Farm co-operatives and spraying contractors treat small, steep or wet plots that a tractor can't enter. Today they do it with knapsack sprayers. A small maker of farm machines wants to sell them an electric multi-rotor drone that sprays from a 10 litre tank through a boom. Two people carry it from a small van, open it out by hand, fill it, fly one tank and change the batteries in the field. It works in rain and spray drift, and it is hosed down afterwards.

Buyers already own packs and chargers: 22.2 V, 16 Ah, 1.9 kg, 77 × 193 × 66 mm, flown as a 44.4 V pair. They also stock standard flat-fan tips.

| Need | Target or limit |
|---|---|
| Liquid carried | 10 litres, 10 kg |
| Spraying | at least 1 litre/min at 3 bar, over a strip about 4 m wide |
| Endurance | one full tank sprayed per pair of packs |
| Mass with packs, tank empty | at most 22 kg |
| Width over turning rotors | at most 2.5 m |
| Folded for the van | at most 1,100 × 850 × 850 mm high |
| Folding and battery change | no tools; packs changed within 3 minutes |
| One rotor stopped, tank full | still carries its weight to a landing |
| Landing on front or rear edge, full | 1.5 g without lasting damage |
| Weather | rain and hose washing; wetted parts stand crop chemicals |
| Spray tips | ISO 8169, 15 mm flange |
| Volume | 100 a year |
| Cost to make, with one pair of packs | at most €7,000 |
| Tooling, in all | at most €40,000 |

## Design

**What has to be lifted**

My first budget is 16.2 kg with packs and an empty tank. Cables, hoses and fasteners can bring it to about 19 kg, so I size for 29 kg with a full tank. That is 285 N of weight. A landing on one edge at 1.5 g puts 29 × 9.81 × 1.5 / 2 = 213 N on each corner of that edge.

**How many rotors survive losing one**

Four rotors lose control when one stops. With six, the opposite rotor can be shut down too. It turns the other way, so the remaining four stay balanced, though they can no longer hold the heading. Eight would be safer, but they add two motors, controllers and arms against the cost limit. At 2.5 m wide they would also sit on a 926 mm radius, and arms that long, folded down from this frame, need more than 850 mm of height.

Six rotors filling 2.5 m could be 793 mm across on an 853 mm radius. Folded down with the same ground clearance, they would make the craft about 861 mm high. I therefore take 690 mm propellers on a 750 mm radius. The discs clear each other by 60 mm, and the craft is 2,190 mm wide.

**Torque at each propeller**

Hover takes about 3,580 rpm and 1.7 N·m per rotor. A direct-drive outrunner with a 78 × 14 mm stator gives 2.2 N·m continuously and 3.0 at peak, so it needs no gearbox. At 4,700 rpm, lift rises by (4,700/3,580)² = 1.72. That takes 2.9 N·m, close to the peak.

Four rotors then lift 1.15 times the full weight. Carrying the craft on four takes 1.7 × 1.5 = 2.55 N·m each, above the continuous rating, so the pilot must land at once.

Each motor runs on two 12 × 24 × 6 mm bearings with a spring preload. The blades are injection-moulded in glass-filled nylon, 600 of each hand a year. They pivot on 6 mm shoulder screws, so they swing in along the arm before it folds. At top speed I estimate a pull of 2,100 N per blade. On a bronze bush 10 mm across and 8 mm long that is 26 MPa.

**Arms that thrust holds open**

The arms fold down about a pin 18.5 mm below their axis. Full lift is 285 × 1.72 / 6 = 82 N an arm, and I size for 91 N. At 472.5 mm that makes 43 N·m, which presses the upper faces of socket and root block together. The latch has only the drooping arm to hold: about 4 N·m over 46 mm, or some 85 N. With the hinge on top and the arms folding up, the latch would carry the lift moment less the arm's weight, over 800 N at the same lever.

A red cam lever draws two steel links past centre against disc springs at 225 N, and a detent pin locks them. Disc springs on the hinge pin give about 3 N·m of friction, so a released arm doesn't drop freely.

The arm is 30 × 1 mm 6061 tube. At the cross pin in the socket, whose holes cut the tube's top and bottom, the nominal stress is 91 × 460 / 524 mm³ = 80 MPa. Steel tube for arms and legs would add about 2 kg and cut the four-rotor lift to 1.07. Carbon tube would save under half a kilogram at a much higher price, so the cost limit keeps aluminium.

**A shallow frame that is also the dry box**

Two laser-cut plates, 1.5 mm below and 2 mm above, stand 38 mm apart on six milled root blocks and six ribbed walls. At 91 N of lift each arm pushes the top plate inward with 43 N·m / 39.75 mm, or about 1,100 N.

The speed controllers, distribution board, switch and flight controller lie between the plates. Joints are bedded in sealant, and a rubber insert closes each arm's bore around its leads. A breather equalises pressure, and two umbrella valves drain the floor.

**Packs above, liquid below**

Both packs lie on top of the frame under a thermoformed ASA canopy, with six quarter-turn studs to release. Packs beside the tank would be in spray and harder to reach.

The tank hangs centrally between the legs, so trim changes little as it empties. It is rotomoulded in HDPE with a 2.5 mm wall, a process with an affordable tool at 100 a year. Its fixing bosses are blind and spin-welded, so no fixing leads to the liquid. Two bent aluminium rails carry it on the legs.

**Landing without springs**

Four 22 × 1 mm legs splay 19° on to two 22 × 2 mm skids. In the edge landing the skid sees 213 × 220 / 577 mm³ = 81 MPa at the welded stub. I allow 115 MPa there, half the yield, because the weld is left as made. The skid levers on its far leg, so the near one takes up to 213 × 460 / 240 = 408 N. If the ground gives no sideways grip, the top of that leg sees 408 × 173 / 331 mm³ = 213 MPa. Compression adds 6, which makes 219, not far below the 230 that I count as its yield. Sprung feet would soften this, but they add parts and mass.

**A boom wider than the van**

Two 110-015 tips give 2 × 0.59 = 1.18 litres/min at 3 bar. They stand 1,556 mm apart, near the side rotors, whose downwash carries the spray. A fixed boom within 1,100 mm would bring them well inboard, so the ends fold.

Each hinge bears 47 N at the nozzle, or 20 N·m. It stops at 78°, short of the stowed blades on the side arm, so arms fold first and booms second. The 20 × 1 mm tubes are held by clamps sintered in PA12. These join tubes at odd angles and need no tool, which serves the tooling limit.

**Current, leads and liquid**

The two packs in series feed a 250 A fuse, a solid-state main switch, the distribution board and six 60 A controllers. I estimate 100 A in hover when full and 235 A briefly. Plus and minus run side by side to spare the compass. The phase leads lie in a loose coil inside each arm, which pays out as it folds.

Liquid runs from the tank through a shut-off valve, strainer, diaphragm pump, flow meter and Y piece to anti-drip valves at the tips. The hoses are 8 mm push-fit. Stators, magnet rings, pump, controllers, bearings, valves and fasteners are bought.

**Putting it together and taking it apart**

The frame is filled and closed first. Legs, rails, crossbar and boom clamps follow, then the skids. These are bolted on, so every leg clamp can slide off later. The tank slides in from the front, followed by the pump tray and the boom. Arms are built and wired on the bench. Each lead set ends in a plug under a window in the top plate, so an arm can be changed with the frame shut. Propellers are balanced on the bench and go on last, before packs and canopy.

**Check against the brief**

- Liquid: nominally 10 litres; the headspace is to be measured.
- Spraying: met on flow, 1.18 litres/min. The 4 m strip is to be tested.
- Endurance: to be tested. Ten litres last 8.5 minutes. At a mean of about 76 A that uses 10.7 of 16 Ah, before transit.
- Mass: met, about 19 kg of the 22 allowed, with cables, hoses and fasteners.
- Width: met, 2 × 750 + 690 = 2,190 mm against 2,500.
- Folded size: met, about 980 × 700 × 758 mm against 1,100 × 850 × 850.
- Folding and battery change: no tools, met; the 3 minutes are to be tested.
- One rotor stopped: missed. The 1.15 is an estimate, and blade twist may take a tenth of it, which leaves 1.15 × 0.9 = 1.04, almost nothing to spare. A craft that sinks could hit someone, so before release this model needs larger propellers and stronger motors, four of which lift the full craft with a clear margin after twist. Their size, mass and current have still to be worked out against the folded height, the packs and the 250 A fuse. So have the longer arms that keep larger discs 60 mm apart, and stronger legs for the taller, heavier craft. None of these changes is in the model yet: it still has the 690 mm propellers, and the motors and legs described above.
- Edge landing: to be tested. On paper the skid passes, at 81 of 115 MPa. The leg isn't shown to: 219 of 230 MPa is too close for an estimated mass, so a thicker leg wall has to be worked out before release.
- Rain, washing and chemicals: to be tested. With the canopy off, rain can fall through the top plate's windows on to the electronics, so a cover for pack changes has still to be designed.
- Spray tips: met; the caps' 15.3 mm bore takes the 15 mm flange.
- Volume: the processes suit 100 a year.
- Cost and tooling: not costed, so neither limit is shown to be met. Parts, labour and tools must be priced against €7,000 and €40,000 before release. Stock tube, laser-cut plate and printed clamps serve them, with tools only for blades, canopy, its gasket and tank.

The weak spots come from my own choices, and they stay open. Total lift is 1.7 times the full weight, where 2 would be comfortable; compact propellers cost that margin. The rigid gear has too little in hand for the 1.5 g landing until its legs are strengthened. The booms must be folded after the arms, or they stand in their way.

design.py (build123d, millimetres) builds the pieces and their assembly, and ends with product, the parts list, where each made piece names the folder of its shop programs. Part 1 of 4:

FILE: design.py
"""Six-rotor crop sprayer with folding arms, a 10 litre tank and a folding two-nozzle boom."""

from collections import defaultdict
from functools import cache
from math import cos, hypot, radians, sin, sqrt, tan

from build123d import *


X, Y, Z = Vector(1, 0, 0), Vector(0, 1, 0), Vector(0, 0, 1)
CUT = Mode.SUBTRACT
BOTH = (1, -1)
PITCH = {3: 0.5, 4: 0.7, 5: 0.8}  # ISO metric coarse
CLEAR = {3: 3.4, 4: 4.5, 5: 5.5}
PATCH = "with thread lock patch to DIN 267-28"
GLUE_GAP, TUBE_GAP, LEAD_IN = 0.1, 0.3, 0.5  # a bonded tube in a bored seat; a spigot in a raw tube
PIN_PRESS, PLUG_GRIP, RECEPTACLE_GRIP = 0.02, 0.04, 0.08  # interference of dowels, of a plug in its socket, and of a knurled receptacle

# Centre frame. Heights are from the arm plane.
ARM_Z, ROTOR_R, ARM_ANGLES = 592, 750, range(0, 360, 60)
FRAME_FLAT, HALF_H, HALF_W, TAB_R = 215, 19, 20, 257
PLATE_T, TOP_T = 1.5, 2  # each arm pushes the top plate inward with 1,100 N at full thrust
BELLY, DECK = HALF_H + PLATE_T, HALF_H + TOP_T
WALL_T, WALL_HALF, WALL_FLOOR = 4, 96.5, 1.2
WALL_BAY, WALL_RIB, WALL_RIM, WALL_CORNER = 58.5, 2.5, 2.5, 1.6
WALL_SCREWS = [(side * 92.5, z) for side in BOTH for z in (-12, 0, 12)]
STANDOFF_D, STANDOFF_H, CLINCH_HOLE = 4.2, 6, {3: 4.2, 4: 5.4}
TOP_WINDOW, FRONT_WINDOW, WINDOW_CORNER = (180, 152), (70, 76, -142), 10
SIDE_WINDOW, PLUG_WINDOW = [(106, 102), (160, 90), (202, 19)], (160, 202, 22)  # a hand reaches each motor plug through one
DRAINS = [(k * 30, -k * 198) for k in BOTH]  # whichever way the floor leans, an umbrella valve lets water out and none in
BREATHER_AT, BREATHER_HOLE, BREATHER = (-120, -55), 10, (18, 0.5)  # in the floor, sheltered by the tank: it keeps the sealed bay and its barometer at the pressure outside

# Arm fold. x is from the seam between root block and socket.
SEAM, ROOT_BACK, WING_END, WING_DEPTH, CUTTER_R = 272, -55, 87.5, 11, 3.2
ROOT_SCREWS = [(x, side * 15) for x in (-46, -20) for side in BOTH]
FOLD_X, FOLD_Z, KNUCKLE_R, FOLD_PIN, FOLD_ANGLE = 5.5, -18.5, 5.5, 5, 90
KNUCKLE_Y, EAR_Y, HEEL, HEEL_Z, TOE = (-11.2, 11.5), 12, 12, -33, 23
BUMPER = (8, 22, 3)  # on the heel, 6 to 14 under the pin
BUSH_D, BUSH_L, BUSH_FLANGE = 6, 8, (10, 0.5)
DISC_SPRING = (5.2, 10)  # DIN 2093 A10: 0.5 thick, 0.75 high, 325 N at three quarters of its travel
# Two opposed packs of four discs 12 x 5.2 x 0.6, 5.5 high when free, press one ear with 1,900 N between two polymer faces: 3 N m of friction,
# and 2.6 N m after 0.1 of wear. That stops an arm that is let go (4 N m, 4 J) before it reaches its bumper
BRAKE_LINING, BRAKE_SPRING, FOLD_PIN_L, FOLD_THREAD = 0.5, (5.2, 12, 5), 54, 9
WASHER_M5 = (5.3, 10, 1)  # ISO 7089
ROOT_SEAL_X, ROOT_SEAL_D, ROOT_SEAL_T, ROOT_SEAL_R, ROOT_RIB = -34, 32, 8, 7, (26, 2)  # a sealing insert shuts each block's bore, against a rib
ROOT_POCKET, ROOT_CORNER_POCKET = (-43.5, -17.5, 9, 2.5), (-41.5, -24.5, 10.5, 17.5, 6)  # under the plates
SOCKET_L, SOCKET_FLOOR, SOCKET_WAY, SOCKET_PIN_X, WAY_EDGE = 36, 3, 26, 18, 1

# Arm latch. The arm's weight pulls on it with 85 N.
LATCH_HALF, LATCH_PIN, NOSE_BACK, NOSE_PIN, NOSE_R = 6, 3, -9, (16, 24.5), 4.5
ANVIL, ANVIL_TOP, CAM_Z, CAM_REACH, CAM_R, CAM_TOP, LEVER_L = (25.5, 32), 44, 27.5, 7.5, 3, 5.6, 38
LATCH_SPRING, LATCH_SOLID = 6.25, 5  # ten discs in series, 7.5 free: 225 N when shut, 335 N as the cam passes centre by 0.7
PLUNGER_D, PLUNGER_HEAD, PLUNGER_OUT, PLUNGER_TAIL, E_CLIP = 5, (10, 1.75), 0.3, 1.3, (4, 9, 0.7)
CAM_PIN = (ANVIL[1] + LATCH_SPRING + PLUNGER_HEAD[1] + CAM_REACH, CAM_Z)
LINK_T, LINK_W, LINK_ARCH, LINK_PLAY = 2, 7, 6, 0.1
LEVER_OPEN, LINK_OPEN = 120, 114
SAFETY_PIN, SAFETY_L, SAFETY_GAP, SAFETY_PULL = 3, 19, 0.4, 22

# Arm and motor mount. x is from the rotor axis.
ARM_D, ARM_WALL, ARM_END, CROSS_PIN = 30, 1, 14, 4
ARM_L = ROTOR_R + ARM_END - SEAM - SOCKET_FLOOR
MOUNT_HALF, MOUNT_CORNER, MOUNT_PIN_X, END_CAP_T = 30, 2, -22, 2
END_SCREWS = [(a * 13, b * 13) for a in BOTH for b in BOTH]
MOTOR_SCREWS = [(a * 16, b * 15) for a in BOTH for b in BOTH]
PILOT_H, PILOT_BORE, LEAD_X, LEAD_HOLE, LEAD_R, MOUNT_DRAIN = 1, 20, 21, 11, 2.6, (25.5, 4)
PHASE_LEAD, LAMP_CORD, COIL_R, COIL_TURNS = 3.2, 3, 10, 3  # the leads lie in the tube as a loose coil, which pays out 40 mm for the 35 that the fold takes
LAMP, LAMP_SCREWS, LAMP_LEAD = (42, 40, 22), [(-12, 15), (12, -15)], (17, 5)

# Motor. Heights are from the top of the mount
BEARING_BORE, BEARING_D, BEARING_W, SPACER_L = 12, 24, 6, 8  # 6901
JOURNAL, HOUSING = BEARING_BORE + 0.005, BEARING_D + 0.02  # k5 and H7: the inner rings are tight, the outer ones are bonded under preload
WAVE_SPRING = (20.4, 23.6, 1.6)  # 2.8 free: it presses the outer rings apart with 65 N, whatever their widths
BEARING_LOW = PILOT_H + 0.2
BEARING_TOP = BEARING_LOW + 2 * BEARING_W + SPACER_L
BASE_D, BASE_FLANGE, BASE_FLOOR, TUBE_D, LIP_D, LIP_T = 74, 2.5, 4, 28, 21, 1.2
STATOR_BORE, STATOR_D, STATOR_Z, STATOR_H, STATOR_SLOTS, CARRIER_BORE = 58, 78, 6, 14, 36, 54
RING_D, RING_Z, RING_H, MAGNETS, AIR_GAP = 84, 5.5, 15, 42, 0.4
BELL_D, BELL_SKIRT, BELL_UNDER, BELL_TOP, BOSS_TOP = 86, 4, 23.5, 26, 28
WINDOWS, WINDOW_IN, WINDOW_OUT, SPOKE, WINDOW_R = 8, 16.5, 38, 5, 3.2
SPIGOT_D, SHAFT_TOP, COLLAR_D, KEEPER_T = 10, BOSS_TOP + 4, 15, 1.5

# Propeller
POST_D, POST_H, BAR_T, BAR_END_D, HUB_PLATE_T, HUB_SEAT = 28, 9, 4, 26, 3, 7.5
HUB_SCREW_R, HUB_SCREW_ANGLES, HUB_ACCESS = 10, range(45, 360, 90), 6.4
BLADE_X, BLADE_PIN, BLADE_SHOULDER, BLADE_ROOT_T, SLIP_T, BLADE_SWING = 27, 6, 16, 8, 0.8, (-129, 137)
BLADE_BUSH, BLADE_BOSS, BLADE_EYE_T = 10, 17, 6  # a blade pulls 2,100 N at top speed: 26 MPa on the bush and about 54 MPa beside it
BLADE_EDGE, BLADE_CAMBER = (1.3, 0.9), 0.035
# From the pivot: x, leading edge, trailing edge, rise, thickness, pitch angle
BLADE_ROWS = [(4, 11, -11, 0, 5.4, 0), (14, 11, -11, 0, 5.4, 0), (26, 13, -15, 0, 5, 7), (42, 18, -26, 0, 4.5, 16), (62, 23, -37, 0, 4.4, 18),
              (90, 24, -39, 0, 4.2, 15), (125, 23, -36, 0.5, 3.9, 12), (165, 21, -31, 1, 3.5, 10), (205, 18, -26, 1.5, 3.1, 8),
              (245, 15, -21, 2, 2.7, 7), (275, 13, -18, 2.5, 2.4, 6), (295, 11, -16, 2, 2.1, 6), (308, 7, -14, -2, 1.9, 6), (318, -1, -13, -10, 1.7, 6)]

# Canopy: distance to the flats, height and corner radius of the dome
CANOPY_T, BRIM_PLAY, BRIM_GAP, BRIM_R, DOME_BLEND = 1.5, 1.5, 0.6, 3, 30
GASKET_GAP = 3.7
BRIM_TOP = DECK + GASKET_GAP + CANOPY_T
DOME = [(179, BRIM_TOP, 44), (172, 114, 42), (136, 155, 36)]
GASKET, GASKET_R, GASKET_T = (185, 191), (49, 55), 6  # closed-cell EPDM sponge to ASTM D1056 2A0, 10 kPa at 25%, soft enough for the thin brim
STUD_R, STUD_D, STUD_HEAD, STUD_NECK, RECEPTACLE = 222, 5, (12, 3), 4, (7, 9)  # six captive quarter-turn studs press the gasket

BOARD_FLAT, BOARD_CORNER, BOARD_T, BOARD_HOLE = 70, 8, 2, 3.2
BATTERY_PADS, BATTERY_PAD_HOLE = [(8, 46), (8, 51.5), (13, 48.75)], 4.5  # for each pole
PUMP_PLUG, LAMP_PLUGS, CONTROL_PLUG = (26, -22), [(-22, -34), (-22, -24)], (0, -62)
XT90_R, XT90_PITCH, XT90, XT90_NOSE = 56, 10.9, (27.1, 20.8, 10.4), (18.8, 8.4, 11)  # XT90PW-M: its pins' place and pitch, its body, and the nose of the plug that it takes
XT90_HOLE, XT90_MOUTH, XT90_GRIP, XT90_CUPS = 3.8, XT90_R + 24.6, 9, (6.5, 6)  # the plug, with its solder cups, is offered up with 8 to spare
BOARD_SCREWS = [(68 * cos(radians(a)), 68 * sin(radians(a))) for a in (30, 150, 210, 330)]
ESC, ESC_R, ESC_SCREW, ESC_LID, SUPPLY_LEAD = (66, 38, 16), 148, 25, 24, 3.6
MOTOR_PLUG, MOTOR_PLUG_NOSE, MOTOR_PLUG_Z = (21, 10, 12), (18, 8, 6), 6.5
CONTROLLER, CONTROLLER_Y, DAMPER = (44, 84, 16), -140, (10, 6)
RECEIVER, RECEIVER_AT, RADIO, RADIO_AT = (46, 26, 14), (-138, 58), (28, 50, 12), (138, -66)
WHIP_AT, BUTTON_AT, GROMMET_AT, GROMMET_HOLE = (196, -52), (0, 192), (98, 104), 10
PUMP_CORD, METER_CORD, COAX = 5, 4, 1.8
BUTTON_D, SMA = 12, (6.35, 0.706)  # SMA bulkhead, 1/4-36
SWITCH, SWITCH_AT, SWITCH_SCREW = (56, 44, 16), (0, 114), 20  # in line between ports and board, so that plus and minus stay side by side
BATTERY, BATTERY_X, PAD_T, STRAP_Y, STRAP = (77, 193, 66), 47, 3, 45, (20, 1.5)
TRAY_HALF, TRAY_END, TRAY_LIP, SHEET_T = 98, 101, 18, 1.5
TRAY_SCREWS = [(a * 92, b * 84) for a in BOTH for b in BOTH]
MAST_Y, MAST_W, MAST_H, MAST_SEAT, GNSS, BEACON = -70, 8, 114, 8, (54, 16), (6, 22)
DIVIDER, DIVIDER_SKIN, DIVIDER_SCREWS = (2 * (BATTERY_X - PAD_T) - BATTERY[0], 176, 45), 1.2, (-25, 70)
DIVIDER_CELLS = [(-86, -76), (-64, -29), (-21, 8), (10, 40), (42, 66), (74, 86)]
PORT_X, PORT_Y, PORT, PORT_SCREW, POLE, PLUG_NOSE, PLUG_TOP = 30, 142, (40, 20, 18), 25, 9, 16, 42
FUSE, FUSE_SCREW, PANEL_FLANGE, MAIN_LEAD, BOARD_LEAD = (24, 62, 18), 35, 5, 7.5, 5

# Landing gear. Along a leg, s is from the skid's axis.
SPLAY, SKID_X, LEG_Y, LEG_D, LEG_WALL, LEG_FOOT, LEG_TOP = 19, 324, 120, 22, 1, 18, 530
SKID_WALL, SKID_HALF, SKID_CAP_T, SPIGOT_L, SPIGOT_BORE, STUB_LOW = 2, 337, 3, 28, 14, 5
SKID_Z, LEG_SPIGOT = LEG_D / 2, LEG_D - 2 * LEG_WALL - TUBE_GAP
LEG_BOLTS, BRACKET_T, BRACKET_NECK, PILLAR_D, TIE_AT, TIE_OFF = (120, 160), 14, 6, 10, (138, 534), 6

# Tank, in the product's own heights. A facet is two (distance, height) points.
TANK_T, TANK_R, TANK_EDGE, TANK_TOP, TANK_WAIST, TANK_BOTTOM, TANK_OFF_LEG = 2.5, 9, 6, 441, 392, 251, 28
TANK_SIDE = [(161, 373), (112, 309), (30, TANK_BOTTOM)]
TANK_END = [(146, TANK_TOP), (150, TANK_WAIST), (148, 344), (30, TANK_BOTTOM)]
TANK_CORNER = [(170, TANK_TOP), (180, TANK_WAIST), (176, 348), (36, TANK_BOTTOM)]
SNOUT_R, SNOUT_BLEND, SNOUT_BACK, SNOUT_CHIN = 56, 4, 114, [(236, 410), (210, 341), (90, 308)]
FILLER_Y, FILLER_Z, FILLER_TILT, FILLER_HOLE, OUTLET_HOLE = -180, 437, 11, 76, 20
WELL_HALF, WELL_FRONT, WELL_BACK, WELL_FLOOR, NOTCH_HALF, GROOVE_YS = 98, 92, 116, 420, 26, (-56, 0, 56)
NECK_THREAD, NECK_PITCH, NECK_H, NECK_BORE, NECK_FLANGE = 86, 5, 19, 70, 90  # the cap is off in about two turns
CAP_D, CAP_H, CAP_T, CAP_FLUTES, FLUTE_R, FLUTE_DEPTH = 99, 20, 3, 12, 10, 2
LINER_T, LINER_SQUEEZE = 3, 0.9  # closed-cell polyethylene: about 90 N, or 2 N m on the cap
BOSS_D, BOSS_H, G_QUARTER = 42, 19, (13.157, 1.337)  # ISO 228 G1/4
TAP_L, TAP_D, TAP_Z, TAP_BALL, TAP_STEM, TAP_BORE = 32, 16, -10, 12, 5, 6  # the shut-off valve behind the strainer
FIXING_HOLE, FIXING_FLANGE, FIXING_DEPTH, INSERT, FRONT_FIXINGS = 12, (18, 2), 12, (6, 10), (70, 422)
RAIL_S, RAIL_T, RAIL_BEND, RAIL_FLANGE, RAIL_HALF, RAIL_BOLT = 419, 3, 4, 26, 85, (65, 17)
COLLAR_H, COLLAR_BOLT, RING_T = 34, 15.5, 3

# Nylon clamps
SLEEVE_D, SLEEVE_L, SLIT, LUG_HALF, LUG_REACH, PINCH, CLAMP_PLAY = 29, 32, 1.5, 5.5, 22, 17, 0.1

# Crossbar and pump
BAR_D, BAR_WALL, CROSSBAR_Z, CROSSBAR_HALF, TEE_L, TEE_BOLTS = 20, 1, 209, 230, 56, [(-46, 17), (-46, -17), (-27, 17)]
PAN_X, PAN, PAN_Z, PAN_CLAMPS, SADDLE_W, SADDLE_OFF, SADDLE_SCREW = 5, (203, 44, 34), 200, (-83, 88), 16, 16, 18.5
PAN_Y = -LEG_Y - SADDLE_OFF - PAN[1] / 2
PUMP_X, PUMP_HEAD, PUMP_MOTOR, PUMP_PAD_T, PUMP_SPACER = 2, (60, 50, 75), (36, 57), 2, (7, 1.6)
PUMP_SCREWS = [(a * 22, b * 11) for a in BOTH for b in BOTH]
STRAINER_X, STRAINER_HEAD, STRAINER_BOWL, STRAINER_SCREW, METER_X, METER = -60, (39, 25), (32, 41), 12, -106, (38, 32)

# Boom
BOOM_Z, BOOM_OFF, BOOM_HINGE, NOZZLE_X = 220, 24, 356, 778
BOOM_FOLD = 78  # folded after the arms, the boom stops 15 clear of the side arm's stowed blades
BOOM_Y = LEG_Y + BOOM_OFF
BOOM_SLEEVE, BOOM_LUGS, BOOM_BOLTS = (-60, 72), [(-56, -38), (12, 24), (37, 68)], (-47, 18, 44, 61)
HINGE_OFF, LEAF_L, LEAF_HALF, LEAF_FACE, LEAF_BACK, LEAF_SCREWS, LEAF_R, LEAF_TAIL = 16.5, 31, 6, 1, 8, (13.5, 26), 6, 9.3
# The hinge bears 20 N m up or down, 47 N at the nozzle
HINGE_PIN, FORK_H, FORK_THROAT, FORK_CHEEK, FORK_GUSSET = 6, 15, 7.5, 12, (9.5, 18)
HINGE_WASHER, WAVE_GAP, KNOB = (6.4, 12, 1.6), 0.7, (20, 18, 9.1)  # DIN 319: ball, height and depth of thread
PLUG_L, PLUG_FLANGE, OUTER_L, MAGNET = 32, 1, 427, (12, 6)
STALK_TIP, POD_TILT, POD = (94, 66), 38, (20, 12, 22)
CLIP_X, CLIP_W, CLIP_EYE, CLIP_WEB, HOSE_D = 543, 17, 27, 5, 8
CLIP_BOLTS = [(k * CLIP_W / 4, 16.5) for k in BOTH]
DROP_OFF, DROP_D, DROP_LOW, DROP_RUN, DROP_BEND, DROP_END = 17, 6, -94, 80, (24, 28), 18
HOLDER, HOLDER_DROP, HOLDER_BOLT = (-12, 8), 47, (-7.5, -17)
VALVE, VALVE_TOP, VALVE_THREAD, VALVE_NUT = (15, 30), -82, 10, (12, 7)
NOZZLE_D, NOZZLE_L, NOZZLE_BORE, NOZZLE_FLATS, NOZZLE_CAP = 15, 25.5, 4, (12, 7), (23, 14.5)
BAYONET_D, BAYONET_W, BAYONET_Z, BAYONET_TURN, BAYONET_DETENT = 19, 4, (-22.5, -19.5), 90, 0.4
BAYONET_SEAT, BAYONET_CREST = 16, 24  # degrees from the middle of a notch to its flank, and to the crest of the detent
TIP_FLANGE, TIP_NOSE, TIP_FLATS = (15, 2), (12.3, 5), 8  # ISO 8169 spray tip
SEAL_T, NOZZLE_SEAL_D, NOZZLE_SEAL_GAP, SEAL_RECESS = 3, 8.8, 2.3, (10, 1.7)


def polar(r, angle):
    return r * cos(radians(angle)), r * sin(radians(angle))


def on_wall(out, along):
    """A place on the wall beside an arm, in the arm's plan from the seam."""
    return Vector(out, -along).rotate(Axis.Z, 30) - Vector(SEAM, 0)


def leg_x(z):
    return SKID_X - (z - SKID_Z) * tan(radians(SPLAY))


def on_bracket(x, z):
    """A place in the front view, across and along the leg from its top."""
    v = Vector(x - SKID_X, z - SKID_Z).rotate(Axis.Z, -SPLAY)
    return v.X, v.Y - LEG_TOP


def outline(points):
    """A flat face through corners (x, y) or (x, y, radius)."""
    corners, edges = [], []
    for before, here, after in zip(points[-1:] + points[:-1], points, points[1:] + points[:1]):
        p = Vector(*here[:2])
        a, b = ((Vector(*q[:2]) - p).normalized() for q in (before, after))
        r, half = (here[2] if len(here) > 2 else 0), radians(a.get_angle(b)) / 2
        corners.append((p + a * (r / tan(half)), p + (a + b).normalized() * (r / sin(half) - r), p + b * (r / tan(half)), r))
    for (start, middle, end, r), following in zip(corners, corners[1:] + corners[:1]):
        if r:
            edges.append(Edge.make_three_point_arc(start, middle, end))
        if (following[0] - end).length > 1e-6:
            edges.append(Edge.make_line(end, following[0]))
    return Face(Wire(edges))


def rectangle(x0, x1, y0, y1, r=0):
    return outline([(x0, y0, r), (x1, y0, r), (x1, y1, r), (x0, y1, r)])


def six_corners(flat, r=0, turn=0):
    return [(*polar(flat / cos(radians(30)), a + turn), r) for a in ARM_ANGLES]


def hexagon(*sizes):
    return outline(six_corners(*sizes))


def star(grow, r=0):
    """The frame's outline: a hexagon with a tab over each root block."""
    half, end = HALF_W + grow, TAB_R + grow
    neck = (FRAME_FLAT + grow - half / 2) / cos(radians(30))
    tab = [(neck, -half, 8), (end, -half, r), (end, half, r), (neck, half, 8)]
    return outline([(*tuple(Vector(x, y).rotate(Axis.Z, a))[:2], k) for a in ARM_ANGLES for x, y, k in tab])


def plan(face, z0, z1, mode=Mode.ADD):
    extrude(face.moved(Pos(Z=z0)), z1 - z0, dir=Z, mode=mode)


def side(face, y0, y1, mode=Mode.ADD):
    """Extrudes a face drawn in x and z."""
    extrude(face.moved(Pos(Y=y0) * Rot(X=90)), y1 - y0, dir=Y, mode=mode)


def across(face, x0, x1, mode=Mode.ADD):
    """Extrudes a face drawn in y and z."""
    extrude(face.moved(Pos(X=x0) * Plane.YZ.location), x1 - x0, dir=X, mode=mode)


def block(x0, x1, y0, y1, z0, z1, mode=Mode.ADD):
    plan(rectangle(x0, x1, y0, y1), z0, z1, mode)


def case(size, r=3, z=0):
    plan(rectangle(-size[0] / 2, size[0] / 2, -size[1] / 2, size[1] / 2, r), z, z + size[2])


def turned(profile, mode=Mode.ADD):
    """Revolves (diameter, z) corners about z."""
    revolve(outline([(d / 2, *rest) for d, *rest in profile]).moved(Rot(X=90)), Axis.Z, mode=mode)


def rod(d, start, way, length, mode=Mode.ADD):
    add(Solid.make_cylinder(d / 2, length, Plane(Vector(start), z_dir=way)), mode=mode)


def hole(d, start, way, depth):
    rod(d, start, way, depth, CUT)


def lead_in(d, start, way, size=LEAD_IN):
    add(Solid.make_cone(d / 2 + size, d / 2, size, Plane(Vector(start), z_dir=way)), mode=CUT)


def tap_depths(d, grip):
    """Depth of thread and of drill for a screw that goes in by grip."""
    return grip + 1.6 * PITCH[d], grip + 3.3 * PITCH[d]


def tapped(d, start, way, grip):
    thread, drill = tap_depths(d, grip)
    hole(d, start, way, thread)
    hole(d - PITCH[d], start, way, drill)


def tube(d, wall, length, start=0):
    turned([(d - 2 * wall, start), (d, start), (d, start + length), (d - 2 * wall, start + length)])


# Centre frame

PLATE_SCREWS = [Vector(SEAM + x, y).rotate(Axis.Z, a) for a in ARM_ANGLES for x, y in ROOT_SCREWS]
PILLARS = [Vector(a * x, b * LEG_Y) for a in BOTH for b in BOTH for x in LEG_BOLTS]
ESC_SCREWS = [Vector(*polar(ESC_R + k * ESC_SCREW, a)) for a in ARM_ANGLES for k in BOTH]
GROMMETS = [Vector(a * GROMMET_AT[0], b * GROMMET_AT[1]) for b in BOTH for a in BOTH]
CANOPY_STUDS = [Vector(*polar(STUD_R, a)) for a in ARM_ANGLES]
PORT_SCREWS = [Vector(a * PORT_X, PORT_Y + b * PORT_SCREW) for a in BOTH for b in BOTH] + [Vector(0, PORT_Y + k * FUSE_SCREW) for k in BOTH]
SWITCH_SCREWS = [Vector(SWITCH_AT[0] + k * SWITCH_SCREW, SWITCH_AT[1]) for k in BOTH]


def holes(d, places):
    with Locations(*places):
        Circle(d / 2, mode=CUT)


def make_bottom_plate():
    with BuildPart() as plate:
        with BuildSketch():
            add(star(0, 2))
            holes(CLEAR[4], PLATE_SCREWS)
            holes(CLEAR[5], PILLARS)
            holes(CLEAR[3], ESC_SCREWS + SWITCH_SCREWS)
            holes(STANDOFF_D, BOARD_SCREWS)
            holes(GROMMET_HOLE, GROMMETS)
            holes(VENT_D, DRAINS)
            holes(AIR_HOLE, [Vector(p) + Vector(q) for p in DRAINS for q in AIR_HOLES])
            holes(BREATHER_HOLE, [BREATHER_AT])
            holes(BUTTON_D + 0.3, [BUTTON_AT])
            holes(SMA[0] + 0.25, [WHIP_AT])
        extrude(amount=PLATE_T)
    return plate.part


def make_top_plate():
    inner, outer, half = PLUG_WINDOW
    window = outline([(x, -y, WINDOW_CORNER) for x, y in SIDE_WINDOW] + [(x, y, WINDOW_CORNER) for x, y in SIDE_WINDOW[::-1]])
    with BuildPart() as plate:
        with BuildSketch():
            add(star(0, 2))
            RectangleRounded(*TOP_WINDOW, WINDOW_CORNER, mode=CUT)
            with Locations((0, FRONT_WINDOW[2])):
                RectangleRounded(*FRONT_WINDOW[:2], WINDOW_CORNER, mode=CUT)
            for a in ARM_ANGLES:
                add((rectangle(inner, outer, -half, half, WINDOW_CORNER) if a % 180 else window).rotate(Axis.Z, a), mode=CUT)
            with Locations(*((k * PORT_X, PORT_Y) for k in BOTH)):
                RectangleRounded(PORT[1] + 0.6, PORT[0] + 0.6, 1, mode=CUT)
            with Locations((0, PORT_Y)):
                RectangleRounded(FUSE[0] + 0.6, FUSE[1] + 0.6, 1, mode=CUT)
            holes(CLEAR[4], PLATE_SCREWS)
            holes(CLEAR[5], PILLARS)
            holes(CLEAR[3], PORT_SCREWS)
            holes(RECEPTACLE[0], CANOPY_STUDS)
            holes(CLINCH_HOLE[3], TRAY_SCREWS)
        extrude(amount=TOP_T)
    return plate.part


def wall_pockets():
    """Four triangles in each of the three bays, between crossed ribs."""
    w, h = (WALL_BAY - WALL_RIB) / 2, HALF_H - WALL_RIM
    dx, dy = WALL_RIB / 2 * hypot(w, h) / h, WALL_RIB / 2 * hypot(w, h) / w
    shapes = [[(0, k * dy), (k * (w - dx), k * h), (-k * (w - dx), k * h)] for k in BOTH]
    shapes += [[(k * dx, 0), (k * w, -k * (h - dy)), (k * w, k * (h - dy))] for k in BOTH]
    return [outline([(x + bay * WALL_BAY, y, WALL_CORNER) for x, y in shape]) for bay in (-1, 0, 1) for shape in shapes]


def make_truss_wall():
    with BuildPart() as wall:
        block(-WALL_HALF, WALL_HALF, -HALF_H, HALF_H, 0, WALL_T)
        for pocket in wall_pockets():
            plan(pocket, WALL_FLOOR, WALL_T, CUT)
        for x, y in WALL_SCREWS:
            hole(CLEAR[3], (x, y, 0), Z, WALL_T)
    return wall.part


def root_wall_holes():
    """Mouth and direction of each wall screw's thread."""
    inward = -X.rotate(Axis.Z, 30)
    mouths = [(on_wall(FRAME_FLAT - WALL_T, abs(t)), 1 if t > 0 else -1, z) for t, z in WALL_SCREWS]
    return [((p.X, k * p.Y, z), (inward.X, k * inward.Y, 0)) for p, k, z in mouths]


def root_pockets():
    """Outline and depth of each pocket in the top and in the bottom face."""
    (x0, x1, half, shallow), (u0, u1, near, far, deep) = ROOT_POCKET, ROOT_CORNER_POCKET
    return [(rectangle(x0, x1, -half, half, CUTTER_R), shallow)] + [(rectangle(u0, u1, k * near, k * far, CUTTER_R), deep) for k in BOTH]


TOE_RELIEF, TOE_RELIEF_TOP = rectangle(-BUMPER[2], FOLD_X, -EAR_Y, EAR_Y, CUTTER_R), FOLD_Z + 0.5  # between the ears: the toe meets only rubber


def make_root_block():
    face = FRAME_FLAT - WALL_T
    crook = (face - HALF_W / 2) / cos(radians(30)) - SEAM
    tip, back = on_wall(face, WING_END), on_wall(face - WING_DEPTH, WING_END)
    half = [(0, HALF_W, 0), (crook, HALF_W, CUTTER_R), (tip.X, tip.Y, 1), (ROOT_BACK, back.Y, 0)]
    (nx, nz), low = NOSE_PIN, FOLD_Z - KNUCKLE_R
    with BuildPart() as root:
        plan(outline(half + [(x, -y, r) for x, y, r in half[::-1]]), -HALF_H, HALF_H)
        side(outline([(-HEEL, -HALF_H), (-HEEL, HEEL_Z), (-BUMPER[2], HEEL_Z), (-BUMPER[2], low), (0, low), (0, -HALF_H)]), -HALF_W, HALF_W)  # the heel, which carries the bumper
        ear = outline([(0, low), (FOLD_X + KNUCKLE_R, low, KNUCKLE_R), (FOLD_X + KNUCKLE_R, FOLD_Z + KNUCKLE_R, KNUCKLE_R), (0, FOLD_Z + KNUCKLE_R)])
        side(ear, EAR_Y, HALF_W)
        side(ear, -HALF_W, -EAR_Y)
        plan(TOE_RELIEF, low, TOE_RELIEF_TOP, CUT)
        nose = [(NOSE_BACK, HALF_H), (0, HALF_H), (0, nz - NOSE_R), (nx + NOSE_R, nz - NOSE_R, NOSE_R), (nx + NOSE_R, nz + NOSE_R, NOSE_R), (nx - 10, nz + NOSE_R), (NOSE_BACK, nz + 1, 2)]
        side(outline(nose), -LATCH_HALF, LATCH_HALF)
        hole(ROOT_RIB[0], (0, 0, 0), -X, -ROOT_BACK)
        hole(ARM_D, (0, 0, 0), -X, -ROOT_SEAL_X)
        hole(ARM_D, (ROOT_BACK, 0, 0), X, ROOT_SEAL_X - ROOT_RIB[1] - ROOT_BACK)
        lead_in(ARM_D, (0, 0, 0), -X, WAY_EDGE)  # for the sealing insert, and for the leads as the arm folds
        lead_in(ARM_D, (ROOT_BACK, 0, 0), X, WAY_EDGE)
        hole(BUSH_D, (FOLD_X, -HALF_W, FOLD_Z), Y, 2 * HALF_W)
        hole(LATCH_PIN + 0.03, (nx, -LATCH_HALF, nz), Y, 2 * LATCH_HALF)
        for pocket, depth in root_pockets():
            plan(pocket, HALF_H - depth, HALF_H, CUT)
            plan(pocket, -HALF_H, depth - HALF_H, CUT)
        for x, y in ROOT_SCREWS:
            for k in BOTH:
                tapped(4, (x, y, k * HALF_H), -k * Z, 6.5)
        for mouth, way in root_wall_holes():
            tapped(3, mouth, way, 6)
    return root.part


def make_fold_bumper():
    with BuildPart() as bumper:
        case(BUMPER, 1)
    return bumper.part


LINK_END = (CAM_PIN[0] - NOSE_PIN[0], CAM_PIN[1] - NOSE_PIN[1])
LINK_ARC = Edge.make_three_point_arc((0, 0), (LINK_END[0] / 2, LINK_END[1] / 2 + LINK_ARCH), LINK_END)


def on_arch(x, off):
    """The place at x that lies off the centre line of the shut links."""
    centre = LINK_ARC.arc_center + Vector(NOSE_PIN)
    return x, centre.Y + sqrt((LINK_ARC.radius + off) ** 2 - (x - centre.X) ** 2)


SAFETY_AT = on_arch(sum(ANVIL) / 2, (LINK_W + SAFETY_PIN) / 2 + SAFETY_GAP)


def ledge():
    """The shut links lie on it, with the cam square to its plunger."""
    back, middle, front = (on_arch(x, -LINK_W / 2) for x in (ANVIL[0], sum(ANVIL) / 2, ANVIL[1]))
    return Face(Wire([Edge.make_three_point_arc(back, middle, front), *Wire.make_polygon([front, (ANVIL[1], 0), (ANVIL[0], 0), back], close=False).edges()]))


def make_arm_socket():
    low, room, (back, front) = FOLD_Z - KNUCKLE_R, KNUCKLE_R + 0.5, ANVIL
    foot = [(back, HALF_H, CUTTER_R), (back - 4, HALF_H), (back - 4, 0), (front + 4, 0), (front + 4, HALF_H), (front, HALF_H, CUTTER_R)]
    with BuildPart() as socket:
        side(outline([(0, HALF_H), (0, FOLD_Z + room), (FOLD_X + room, FOLD_Z + room, room), (FOLD_X + room, -HALF_H), (SOCKET_L, -HALF_H), (SOCKET_L, HALF_H)]), -HALF_W, HALF_W)
        side(outline([(0, 0), (0, low, KNUCKLE_R), (TOE, low), (TOE, -HALF_H, CUTTER_R), (TOE + 6, -HALF_H), (TOE + 6, 0)]), *KNUCKLE_Y)
        side(outline([*foot, (front, HALF_H + 4), (back, HALF_H + 4)]), *KNUCKLE_Y)
        side(ledge(), *KNUCKLE_Y)
        side(outline([(back, 0), (front, 0), (front, ANVIL_TOP - 4), (front - 2, ANVIL_TOP, 1), (back + 1, ANVIL_TOP, 1), (back, ANVIL_TOP - 4)]), -LATCH_HALF, LATCH_HALF)
        hole(PLUNGER_D, (front, 0, CAM_Z), -X, front - back)
        hole(SAFETY_PIN + 0.1, (SAFETY_AT[0], -LATCH_HALF, SAFETY_AT[1]), Y, 2 * LATCH_HALF)
        hole(ARM_D + GLUE_GAP, (SOCKET_L, 0, 0), -X, SOCKET_L - SOCKET_FLOOR)
        lead_in(ARM_D + GLUE_GAP, (SOCKET_L, 0, 0), -X)
        hole(SOCKET_WAY, (0, 0, 0), X, SOCKET_FLOOR)
        lead_in(SOCKET_WAY, (0, 0, 0), X, WAY_EDGE)
        hole(FOLD_PIN - PIN_PRESS, (FOLD_X, -HALF_W, FOLD_Z), Y, 2 * HALF_W)
        hole(CROSS_PIN - PIN_PRESS, (SOCKET_PIN_X, 0, low), Z, HALF_H - low)
    return socket.part


FOLD_PIN_SIDE = [(FOLD_PIN - 2 * LEAD_IN, 0), (FOLD_PIN, LEAD_IN), (FOLD_PIN, FOLD_PIN_L - LEAD_IN), (FOLD_PIN - 2 * LEAD_IN, FOLD_PIN_L)]


def make_fold_pin():
    with BuildPart() as pin:
        turned([(0, 0), *FOLD_PIN_SIDE, (0, FOLD_PIN_L)])
    return pin.part


def make_latch_link():
    with BuildPart() as link:
        with BuildSketch():
            SlotArc(LINK_ARC, LINK_W)
            holes(LATCH_PIN - PIN_PRESS, [(0, 0), LINK_END])
        extrude(amount=LINK_T)
    return link.part


def make_latch_lever():
    """The cam's flat reaches past its pin on both sides, so load seats it; lifting the tip over centre takes 15 to 30 N."""
    foot = ARM_D / 2 - CAM_Z  # stops the shut lever on the arm tube
    shape = [(-CAM_REACH, -5, 1), (5, -5, CUTTER_R), (7, foot, 1), (10.5, foot, 1), (13, -4, CUTTER_R), (LEVER_L, 5, 1), (LEVER_L - 0.8, 7.5, 1), (17, 1.5, 25), (3, CAM_TOP, 8),
             (-CAM_REACH, CAM_TOP, CAM_R)]
    with BuildPart() as lever:
        plan(outline(shape), -LATCH_HALF, LATCH_HALF)
        hole(LATCH_PIN + 0.03, (0, 0, -LATCH_HALF), Z, 2 * LATCH_HALF)
    return lever.part


# From the underside of the head
CLIP_SEAT = ANVIL[0] - ANVIL[1] - LATCH_SPRING - PLUNGER_OUT - E_CLIP[2]
CLIP_GROOVE, PLUNGER_END, PLUNGER_STEM = (CLIP_SEAT, CLIP_SEAT + E_CLIP[2] + 0.05), CLIP_SEAT - PLUNGER_TAIL, PLUNGER_D - 0.04
PLUNGER = [(PLUNGER_STEM - 0.6, PLUNGER_END), (PLUNGER_STEM, PLUNGER_END + 0.3), (PLUNGER_STEM, 0), (PLUNGER_HEAD[0], 0), (PLUNGER_HEAD[0], PLUNGER_HEAD[1] - LEAD_IN),
           (PLUNGER_HEAD[0] - 2 * LEAD_IN, PLUNGER_HEAD[1])]


def make_latch_plunger():
    with BuildPart() as plunger:
        turned([(0, PLUNGER_END), *PLUNGER, (0, PLUNGER_HEAD[1])])
        turned([(E_CLIP[0], z) for z in CLIP_GROOVE] + [(PLUNGER_D, z) for z in CLIP_GROOVE[::-1]], CUT)
    return plunger.part


# Arm and motor

ARM_PINS = (SOCKET_PIN_X - SOCKET_FLOOR, ARM_L - ARM_END + MOUNT_PIN_X)


def make_arm_tube():
    with BuildPart() as arm:
        tube(ARM_D, ARM_WALL, ARM_L)
        for z in ARM_PINS:
            hole(CROSS_PIN + 0.1, (-ARM_D / 2, 0, z), X, ARM_D)
    return arm.part


def make_motor_mount():
    with BuildPart() as mount:
        case((2 * MOUNT_HALF, 2 * HALF_W, 2 * HALF_H), MOUNT_CORNER, -HALF_H)
        rod(BEARING_D - 0.05, (0, 0, HALF_H), Z, PILOT_H)  # centres the motor
        hole(PILOT_BORE, (0, 0, 0), Z, HALF_H + PILOT_H)
        hole(ARM_D + GLUE_GAP, (-MOUNT_HALF, 0, 0), X, 2 * MOUNT_HALF)
        lead_in(ARM_D + GLUE_GAP, (-MOUNT_HALF, 0, 0), X)
        hole(LEAD_HOLE, (LEAD_X, 0, 0), Z, HALF_H)
        hole(LAMP_LEAD[1], (LAMP_LEAD[0], 0, 0), -Z, HALF_H)
        hole(MOUNT_DRAIN[1], (MOUNT_DRAIN[0], 0, 0), -Z, HALF_H)  # drains the arm, clear of the lamp
        hole(CROSS_PIN - PIN_PRESS, (MOUNT_PIN_X, 0, -HALF_H), Z, 2 * HALF_H)
        for x, y in MOTOR_SCREWS:
            tapped(4, (x, y, HALF_H), -Z, 6)
        for x, y in LAMP_SCREWS:
            tapped(3, (x, y, -HALF_H), Z, 6)
        for y, z in END_SCREWS:
            tapped(3, (MOUNT_HALF, y, z), -X, 6)
    return mount.part


def make_end_cap():
    with BuildPart() as cap:
        with BuildSketch():
            RectangleRounded(2 * (HALF_W - MOUNT_CORNER), 2 * HALF_H, 2)
            holes(CLEAR[3], END_SCREWS)
        extrude(amount=END_CAP_T)
    return cap.part


BASE_OUTSIDE = [(BASE_D - 3, 0), (BASE_D, 1.5), (BASE_D, BASE_FLANGE), (STATOR_BORE + 3, BASE_FLANGE), (STATOR_BORE + 3, STATOR_Z), (STATOR_BORE - 0.05, STATOR_Z),
                (STATOR_BORE - 0.05, STATOR_Z + STATOR_H - LEAD_IN), (STATOR_BORE - 1, STATOR_Z + STATOR_H), (TUBE_D, STATOR_Z + STATOR_H), (TUBE_D, BEARING_TOP + LIP_T)]
BASE_INSIDE = [(BEARING_D + 0.6, 0), (HOUSING, 0.3), (HOUSING, BEARING_TOP), (LIP_D, BEARING_TOP), (LIP_D, BEARING_TOP + LIP_T)]


def make_motor_base():
    with BuildPart() as base:
        turned(BASE_OUTSIDE + BASE_INSIDE[::-1])
        turned([(TUBE_D, BASE_FLOOR), (CARRIER_BORE, BASE_FLOOR), (CARRIER_BORE, BELL_UNDER), (TUBE_D, BELL_UNDER)], CUT)
        block(LEAD_X, BASE_D / 2, -LEAD_HOLE / 2, LEAD_HOLE / 2, BASE_FLOOR, BELL_UNDER, CUT)  # way for the phase leads
        hole(LEAD_HOLE, (LEAD_X, 0, 0), Z, BASE_FLOOR)
        for x, y in MOTOR_SCREWS:
            hole(CLEAR[4], (x, y, 0), Z, BASE_FLOOR)
    return base.part


BELL_OUTSIDE = [(BELL_D - 1, BELL_SKIRT), (BELL_D, BELL_SKIRT + 0.5), (BELL_D, BELL_TOP - 2), (BELL_D - 4, BELL_TOP), (POST_D + 2, BELL_TOP), (POST_D + 2, BOSS_TOP)]
BELL_INSIDE = [(RING_D + 0.05, BELL_SKIRT), (RING_D + 0.05, RING_Z + RING_H), (RING_D - 3, RING_Z + RING_H), (RING_D - 3, BELL_UNDER), (SPIGOT_D, BELL_UNDER), (SPIGOT_D, BOSS_TOP)]
HUB_SCREWS = [polar(HUB_SCREW_R, a) for a in HUB_SCREW_ANGLES]


def bell_window():
    half = radians(180 / WINDOWS)
    flank = [(r, r * tan(half) - SPOKE / 2 / cos(half)) for r in (WINDOW_IN, WINDOW_OUT - 1.5)]
    return outline([(x, -y, WINDOW_R) for x, y in flank] + [(WINDOW_OUT + 0.5, 0, 20)] + [(x, y, WINDOW_R) for x, y in flank[::-1]])


def make_motor_bell():
    """With its magnets and shaft it is balanced to G 6.3, by epoxy putty inside the rim above the magnets."""
    with BuildPart() as bell:
        turned(BELL_OUTSIDE + BELL_INSIDE[::-1])
        for k in range(WINDOWS):
            plan(bell_window().rotate(Axis.Z, k * 360 / WINDOWS), BELL_UNDER, BOSS_TOP, CUT)
        for x, y in HUB_SCREWS:
            hole(3, (x, y, BELL_UNDER), Z, BOSS_TOP - BELL_UNDER)
    return bell.part


SHAFT_LOW = BEARING_LOW + 0.5  # short of the lower ring's face, so that the keeper clamps two rings that are each 0.12 narrow
SHAFT = [(BEARING_BORE - 1, SHAFT_LOW), (JOURNAL, SHAFT_LOW + LEAD_IN), (JOURNAL, BEARING_TOP), (COLLAR_D, BEARING_TOP), (COLLAR_D, BELL_UNDER),
         (SPIGOT_D + 0.03, BELL_UNDER), (SPIGOT_D + 0.03, BOSS_TOP - 0.6), (SPIGOT_D - 0.04, BOSS_TOP), (SPIGOT_D - 0.04, SHAFT_TOP - LEAD_IN), (SPIGOT_D - 1, SHAFT_TOP)]


def make_motor_shaft():
    with BuildPart() as shaft:
        turned([(0, SHAFT_LOW), *SHAFT, (0, SHAFT_TOP)])
        tapped(4, (0, 0, SHAFT_LOW), Z, 6.5)
        tapped(4, (0, 0, SHAFT_TOP), -Z, 8)
    return shaft.part


OUTER_SPACER_L = SPACER_L - WAVE_SPRING[2]


def make_bearing_spacer():
    with BuildPart() as spacer:
        tube(BEARING_D - 0.1, 1.45, OUTER_SPACER_L)
    return spacer.part


def make_shaft_spacer():
    """Takes the keeper screw's force from inner ring to inner ring, past the balls."""
    with BuildPart() as spacer:
        tube(COLLAR_D, 1.45, SPACER_L)
    return spacer.part


def make_shaft_keeper():
    with BuildPart() as keeper:
        tube(COLLAR_D, (COLLAR_D - CLEAR[4]) / 2, KEEPER_T)
    return keeper.part


def hub_bar():
    with BuildSketch() as bar:
        Circle(POST_D / 2)
        SlotCenterToCenter(2 * BLADE_X, BAR_END_D)
        fillet([v for v in bar.vertices() if abs(abs(v.Y) - BAR_END_D / 2) < 0.01 and abs(v.X) < POST_D / 2], 10)
    return bar.sketch.face()


def make_propeller_hub():
    bar = hub_bar()
    with BuildPart() as hub:
        rod(POST_D, (0, 0, 0), Z, POST_H)
        plan(bar, POST_H, POST_H + BAR_T)
        hole(SPIGOT_D, (0, 0, 0), Z, SHAFT_TOP - BOSS_TOP + 0.5)
        hole(CLEAR[4], (0, 0, 0), Z, POST_H + BAR_T)
        for x, y in HUB_SCREWS:
            hole(CLEAR[3], (x, y, 0), Z, HUB_SEAT)
            hole(6, (x, y, HUB_SEAT), Z, POST_H)
        for k in BOTH:
            hole(BLADE_PIN + 0.03, (k * BLADE_X, 0, POST_H), Z, BAR_T)
    return hub.part


def make_hub_plate():
    with BuildPart() as plate:
        with BuildSketch():
            SlotCenterToCenter(2 * BLADE_X, BAR_END_D)
            holes(BLADE_PIN + 0.1, [(k * BLADE_X, 0) for k in BOTH])
            holes(8, [(0, 0)])
            holes(HUB_ACCESS, HUB_SCREWS)  # the finished propeller goes on and off through these
        extrude(amount=HUB_PLATE_T)
    return plate.part


def blade_section(x, lead, trail, rise, thick, angle):
    """A cambered aerofoil with a land at each edge."""
    top, under = [], []
    for u in (0, 0.06, 0.18, 0.35, 0.55, 0.78, 1):
        y = lead + (trail - lead) * u
        middle = rise + y * tan(radians(angle)) + 4 * BLADE_CAMBER * (lead - trail) * u * (1 - u) * min(angle / 6, 1)
        land = BLADE_EDGE[0] + (BLADE_EDGE[1] - BLADE_EDGE[0]) * u
        half = (land + (thick - land) * 2.6 * sqrt(u) * (1 - u)) / 2
        top.append((x, y, middle + half))
        under.append((x, y, middle - half))
    knots = list(range(len(top)))
    return Wire([Edge.make_spline(top, parameters=knots), Edge.make_line(top[-1], under[-1]), Edge.make_spline(under[::-1], parameters=knots), Edge.make_line(under[0], top[0])])


@cache
def make_blade_ccw():
    """Paired within 0.1 g and trimmed on a balancer."""
    with BuildPart() as blade:
        add(Solid.make_loft([blade_section(*row) for row in BLADE_ROWS]))
        h, eye = BLADE_ROOT_T / 2, BLADE_EYE_T / 2
        upper = [(BAR_END_D - 0.2, eye), (BLADE_BOSS + 1, eye), (BLADE_BOSS - 1, h), (0, h)]
        turned([(BAR_END_D, 0), *upper, *((d, -z) for d, z in upper[::-1])])
        block(-BAR_END_D / 2, -BLADE_BOSS / 2, -2.4, 2.4, -2.2, 2.2)  # land of the gate, clear of the loaded flanks
        hole(BLADE_BUSH + GLUE_GAP, (0, 0, -h), Z, BLADE_ROOT_T)
    return blade.part


def make_blade_cw():
    ccw = make_blade_ccw()
    with BuildPart() as blade:
        add(ccw)
        mirror(about=Plane.XZ, mode=Mode.REPLACE)
    return blade.part

# Canopy and what it covers


def canopy_body(inset, foot):
    """Dome and brim as a solid, smaller all round by inset, standing at the height foot."""
    (a0, z0, r0), (a1, z1, r1), (a2, z2, r2) = DOME
    slope = (a1 - a2) / (z2 - z1)
    knee = inset * (hypot(1, slope) - 1) / (slope - (a0 - a1) / (z1 - z0))
    rings = [(a0 - inset, z0 - inset - 1, r0 - inset), (a1 - inset, z1 - knee, r1 - inset), (a2 - inset * (hypot(1, slope) - slope), z2 - inset, r2 - inset)]
    dome = Solid.make_loft([hexagon(a, r).moved(Pos(Z=z)).outer_wire() for a, z, r in rings], ruled=True)
    dome = dome.fillet(DOME_BLEND - inset, [e for e in dome.edges() if e.bounding_box().size.Z < 0.01 and e.center().Z > z0 + 1])
    grow = BRIM_PLAY + CANOPY_T - inset
    skirt = [star(grow + (HALF_H - z) * tan(radians(4)), 6 - inset).moved(Pos(Z=z)).outer_wire() for z in (foot, BRIM_TOP - inset)]
    brim = Solid.make_loft(skirt, ruled=True)
    brim = brim.fillet(BRIM_R - inset, brim.faces().sort_by(Axis.Z)[-1].edges())
    whole = brim.fuse(dome).solid()
    floor = whole.faces().filter_by(Plane.XY).filter_by(lambda f: abs(f.center().Z - BRIM_TOP + inset) < 0.01)[0]
    return whole.fillet(BRIM_R + inset, floor.inner_wires()[0].edges())


BEACON_HOLE = BEACON[0] + 3


def make_canopy():
    (outer, *outside), (inner, *inside) = (canopy_body(inset, HALF_H + BRIM_GAP).faces().sort_by(Axis.Z) for inset in (0, CANOPY_T))
    with BuildPart() as canopy:
        add(Solid(Shell([*outside, *inside, Face(outer.outer_wire(), [inner.outer_wire()])])).fix())
        with Locations(*(p + Z * BRIM_TOP for p in CANOPY_STUDS)):
            Cylinder(CLEAR[STUD_D] / 2, 4 * CANOPY_T, mode=CUT)
        hole(BEACON_HOLE, (0, MAST_Y, DOME[2][1]), -Z, 3)
    return canopy.part


def make_canopy_gasket():
    with BuildPart() as gasket:
        plan(hexagon(GASKET[1], GASKET_R[1]), 0, GASKET_T)
        plan(hexagon(GASKET[0], GASKET_R[0]), 0, GASKET_T, CUT)
    return gasket.part


def channel(half, height, t):
    """The section of a sheet with two edges folded up."""
    return outline([(-half, height), (-half, 0, 2 * t), (half, 0, 2 * t), (half, height), (half - t, height), (half - t, t, t), (t - half, t, t), (t - half, height)])


STRAP_X = BATTERY_X + BATTERY[0] / 2


def battery_tray_cuts():
    slots = [rectangle(a * (STRAP_X + 0.8) - 1.5, a * (STRAP_X + 0.8) + 1.5, b * STRAP_Y - 11, b * STRAP_Y + 11, 1) for a in BOTH for b in BOTH]
    windows = [rectangle(a * BATTERY_X - 24, a * BATTERY_X + 24, -28, 28, 8) for a in BOTH]
    rounds = [Face(Wire.make_circle(d / 2, Plane((*p, 0)))) for d, p in [(CLEAR[4], (0, MAST_Y)), *((CLEAR[3], p) for p in TRAY_SCREWS + [(0, y) for y in DIVIDER_SCREWS])]]
    return slots + windows + rounds


def make_battery_tray():
    with BuildPart() as tray:
        across(channel(TRAY_END, TRAY_LIP, SHEET_T), -TRAY_HALF, TRAY_HALF)
        for cut in battery_tray_cuts():
            plan(cut, 0, SHEET_T, CUT)
    return tray.part


def make_battery_pad():
    with BuildPart() as pad:
        case((BATTERY[0] - 5, 150, PAD_T), 6)
        plan(rectangle(-24, 24, -28, 28, 8), 0, PAD_T, CUT)
    return pad.part


END_PAD = (2 * STRAP_X, 13, PAD_T)


def make_end_pad():
    with BuildPart() as pad:
        case(END_PAD, 2)
    return pad.part


def make_divider():
    """The straps draw both packs flat against it, and its square hole clocks the mast."""
    inner, socket = DIVIDER[0] / 2 - DIVIDER_SKIN, (MAST_W + 0.2) / 2
    with BuildPart() as divider:
        case(DIVIDER, 2)
        for y0, y1 in DIVIDER_CELLS:
            plan(rectangle(-inner, inner, y0, y1, 1), 0, DIVIDER[2], CUT)
        block(-socket, socket, MAST_Y - socket, MAST_Y + socket, 0, DIVIDER[2], CUT)
        for y in DIVIDER_SCREWS:
            hole(2.3, (0, y, 0), Z, 10)
    return divider.part


SIDE_PAD = (DIVIDER[1] - 6, DIVIDER[2] - 5, PAD_T)


def make_side_pad():
    with BuildPart() as pad:
        case(SIDE_PAD, 4)
    return pad.part


def make_mast():
    """Square, so that the compass on it keeps its heading."""
    with BuildPart() as mast:
        block(-MAST_W / 2, MAST_W / 2, -MAST_W / 2, MAST_W / 2, 0, MAST_H)
        tapped(4, (0, 0, 0), Z, 6.5)
    return mast.part


def make_power_board():
    with BuildPart() as board:
        with BuildSketch():
            add(hexagon(BOARD_FLAT, BOARD_CORNER, 30))
            holes(BOARD_HOLE, BOARD_SCREWS)
            holes(BATTERY_PAD_HOLE, [(k * x, y) for k in BOTH for x, y in BATTERY_PADS])
            holes(XT90_HOLE, [Vector(XT90_R, k * XT90_PITCH / 2).rotate(Axis.Z, a) for a in ARM_ANGLES for k in BOTH])
        extrude(amount=BOARD_T)
    return board.part


# Landing gear

BRACKET_TOP = ARM_Z - BELLY


def make_pillar():
    with BuildPart() as pillar:
        tube(PILLAR_D, 2, 2 * HALF_H)
    return pillar.part


def bracket_holes():
    down = -Z.rotate(Axis.Y, SPLAY)
    return [((u, 0, s), tuple(down)) for u, s in (on_bracket(x, BRACKET_TOP) for x in LEG_BOLTS)]


BRACKET_EYE = on_bracket(*TIE_AT)


def make_leg_bracket():
    (inner, outer), half = LEG_BOLTS, LEG_D / 2
    fork = [(outer + 11, 542, 6), (outer + 11, BRACKET_TOP, 0), (outer - 8, BRACKET_TOP, 0), (outer - 8, 546, 8), (inner + 8, 546, 8), (inner + 8, BRACKET_TOP, 0), (inner - 10, BRACKET_TOP, 0), (inner - 10, 553, 6)]
    shape = outline([(-half, 0), (half, 0), (half, BRACKET_NECK + 3, 6), *((*on_bracket(x, z), r) for x, z, r in fork), (-half, BRACKET_NECK + 3, 6)])
    with BuildPart() as bracket:
        side(shape, -BRACKET_T / 2, BRACKET_T / 2)
        block(-half, half, -half, half, 0, BRACKET_NECK)
        turned([(SPIGOT_BORE, 0), (LEG_SPIGOT, 0), (LEG_SPIGOT, LEAD_IN - SPIGOT_L), (LEG_SPIGOT - 2 * LEAD_IN, -SPIGOT_L), (SPIGOT_BORE, -SPIGOT_L)])
        hole(CROSS_PIN - PIN_PRESS, (0, -half, -SPIGOT_L / 2), Y, LEG_D)
        hole(4, (BRACKET_EYE[0], -half, BRACKET_EYE[1]), Y, LEG_D)  # for a cable tie
        for mouth, way in bracket_holes():
            tapped(5, mouth, way, 9)
    return bracket.part


LEG_PINS = (LEG_FOOT + SPIGOT_L / 2, LEG_TOP - SPIGOT_L / 2)


def make_leg():
    with BuildPart() as leg:
        tube(LEG_D, LEG_WALL, LEG_TOP - LEG_FOOT, LEG_FOOT)
        for s in LEG_PINS:
            hole(CROSS_PIN + 0.1, (0, -LEG_D / 2, s), Y, LEG_D)
    return leg.part


STUB = [(LEG_D - 0.5, STUB_LOW), (LEG_D - 0.5, LEG_FOOT), (LEG_SPIGOT, LEG_FOOT), (LEG_SPIGOT, LEG_FOOT + SPIGOT_L - LEAD_IN), (LEG_SPIGOT - 2 * LEAD_IN, LEG_FOOT + SPIGOT_L)]


def make_foot_stub():
    with BuildPart() as stub:
        turned([(SPIGOT_BORE, STUB_LOW), *STUB, (SPIGOT_BORE, LEG_FOOT + SPIGOT_L)])
        hole(LEG_D, (0, -LEG_D, 0), Y, 2 * LEG_D)  # saddle on the skid
        hole(CROSS_PIN + 0.1, (0, -LEG_D / 2, LEG_PINS[0]), Y, LEG_D)
    return stub.part


def make_skid():
    with BuildPart() as skid:
        tube(LEG_D, SKID_WALL, 2 * SKID_HALF, -SKID_HALF)
    return skid.part


SKID_PLUG = LEG_D - 2 * SKID_WALL - TUBE_GAP
SKID_CAP = [(SKID_PLUG - 1, -10), (SKID_PLUG, -9.5), (SKID_PLUG, 0), (LEG_D, 0), (LEG_D, SKID_CAP_T - 0.8), (LEG_D - 1.6, SKID_CAP_T)]


def make_skid_cap():
    with BuildPart() as cap:
        turned([(0, -10), *SKID_CAP, (0, SKID_CAP_T)])
    return cap.part


# Tank


def facets(angles, points):
    """Planes through each two neighbours of (distance, height), listed downward, facing out at these angles."""
    return [Plane(Vector(d0, 0, z0).rotate(Axis.Z, a), z_dir=Vector(z0 - z1, 0, d1 - d0).rotate(Axis.Z, a)) for a in angles for (d0, z0), (d1, z1) in zip(points, points[1:])]


def pebble(planes, grow, blank=None):
    """The solid behind these planes, with edges of TANK_R, grown all round."""
    core = blank or Solid.make_box(900, 900, 900, Plane((-450, -450, 0)))
    for plane in planes:
        core = core.split(plane.offset(-TANK_R), Keep.BOTTOM)
    return core.offset_3d([], TANK_R + grow, kind=Kind.ARC)


def blended(solid, r):
    """Rounds every crease."""
    sides = defaultdict(list)
    for face in solid.faces():
        for edge in face.edges():
            sides[edge].append(face.normal_at(edge @ 0.5))
    return solid.fillet(r, [edge for edge, normals in sides.items() if normals[0].get_angle(normals[-1]) > 8])


def tank_x(z):
    return leg_x(z) - TANK_OFF_LEG / cos(radians(SPLAY))


FILLER = Pos(0, FILLER_Y, FILLER_Z) * Rot(X=FILLER_TILT)


@cache
def tank_body(inset):
    """The tank as a solid, smaller all round by inset."""
    level = lambda z, k: Plane((0, 0, z), z_dir=k * Z)
    flank = [(tank_x(z), z) for z in (TANK_TOP, TANK_WAIST)] + TANK_SIDE
    hull = facets((0, 180), flank) + facets((90, 270), TANK_END) + facets(range(45, 360, 90), TANK_CORNER) + [level(TANK_TOP, 1), level(TANK_BOTTOM, -1)]
    r = SNOUT_R - TANK_R
    blank = Solid.extrude(outline([(-r, 0), (-r, FILLER_Y - r, 0.75 * r), (r, FILLER_Y - r, 0.75 * r), (r, 0)]), Z * 600)
    snout = facets((270,), SNOUT_CHIN) + [Plane(FILLER), Plane((0, -SNOUT_BACK, 0), z_dir=Y)]
    up, flare = TANK_TOP + 60, 14
    wall = lambda angle, d: facets((angle,), [(d + flare, up), (d, WELL_FLOOR)])
    well = wall(0, WELL_HALF) + wall(180, WELL_HALF) + wall(90, WELL_BACK) + wall(270, WELL_FRONT) + [level(up, 1), level(WELL_FLOOR, -1)]
    notch = wall(0, NOTCH_HALF) + wall(180, NOTCH_HALF) + wall(90, 200) + wall(270, -60) + [level(up, 1), level(WELL_FLOOR + 3, -1)]
    grooves = [Solid.make_cylinder(16 + inset, 400, Plane((-200, y, TANK_TOP + 11), z_dir=X)) for y in GROOVE_YS]
    body = blended(pebble(hull, -inset).cut(pebble(well, inset), pebble(notch, inset), *grooves).solid(), TANK_EDGE - inset)
    return blended(body.fuse(pebble(snout, -inset, blank)).solid(), SNOUT_BLEND + inset)


def tank_fixings():
    """Seat and outward direction of each fixing boss: four for the rails, two in the front for accessories."""
    out = X.rotate(Axis.Y, -SPLAY)
    p = Vector(SKID_X, 0, SKID_Z) + Vector(-TANK_OFF_LEG, 0, RAIL_S + RAIL_BOLT[1]).rotate(Axis.Y, -SPLAY)
    flanks = [(Vector(a * p.X, b * RAIL_BOLT[0], p.Z), Vector(a * out.X, 0, out.Z)) for a in BOTH for b in BOTH]
    (d0, z0), (d1, z1) = TANK_END[:2]
    x, z = FRONT_FIXINGS
    return flanks + [(Vector(a * x, -d1 - (d0 - d1) * (z - z1) / (z0 - z1), z), Vector(0, z1 - z0, d1 - d0).normalized()) for a in BOTH]


def make_tank():
    outside, inside = tank_body(0), tank_body(TANK_T)
    filler = Plane(FILLER)
    with BuildPart() as tank:
        add(outside)
        add(inside, mode=CUT)
        hole(FILLER_HOLE, filler.origin + filler.z_dir, -filler.z_dir, TANK_T + 2)
        hole(OUTLET_HOLE, (0, 0, TANK_BOTTOM - 1), Z, TANK_T + 2)
        for seat, out in tank_fixings():
            hole(FIXING_HOLE, seat + out, -out, TANK_T + 2)
    return tank.part


TANK_BOSS = [(FIXING_HOLE - 2, -FIXING_DEPTH), (FIXING_HOLE - 0.2, 1 - FIXING_DEPTH), (FIXING_HOLE - 0.2, 0), (FIXING_FLANGE[0], 0), FIXING_FLANGE]
INSERT_HOLE = INSERT[1] + 1
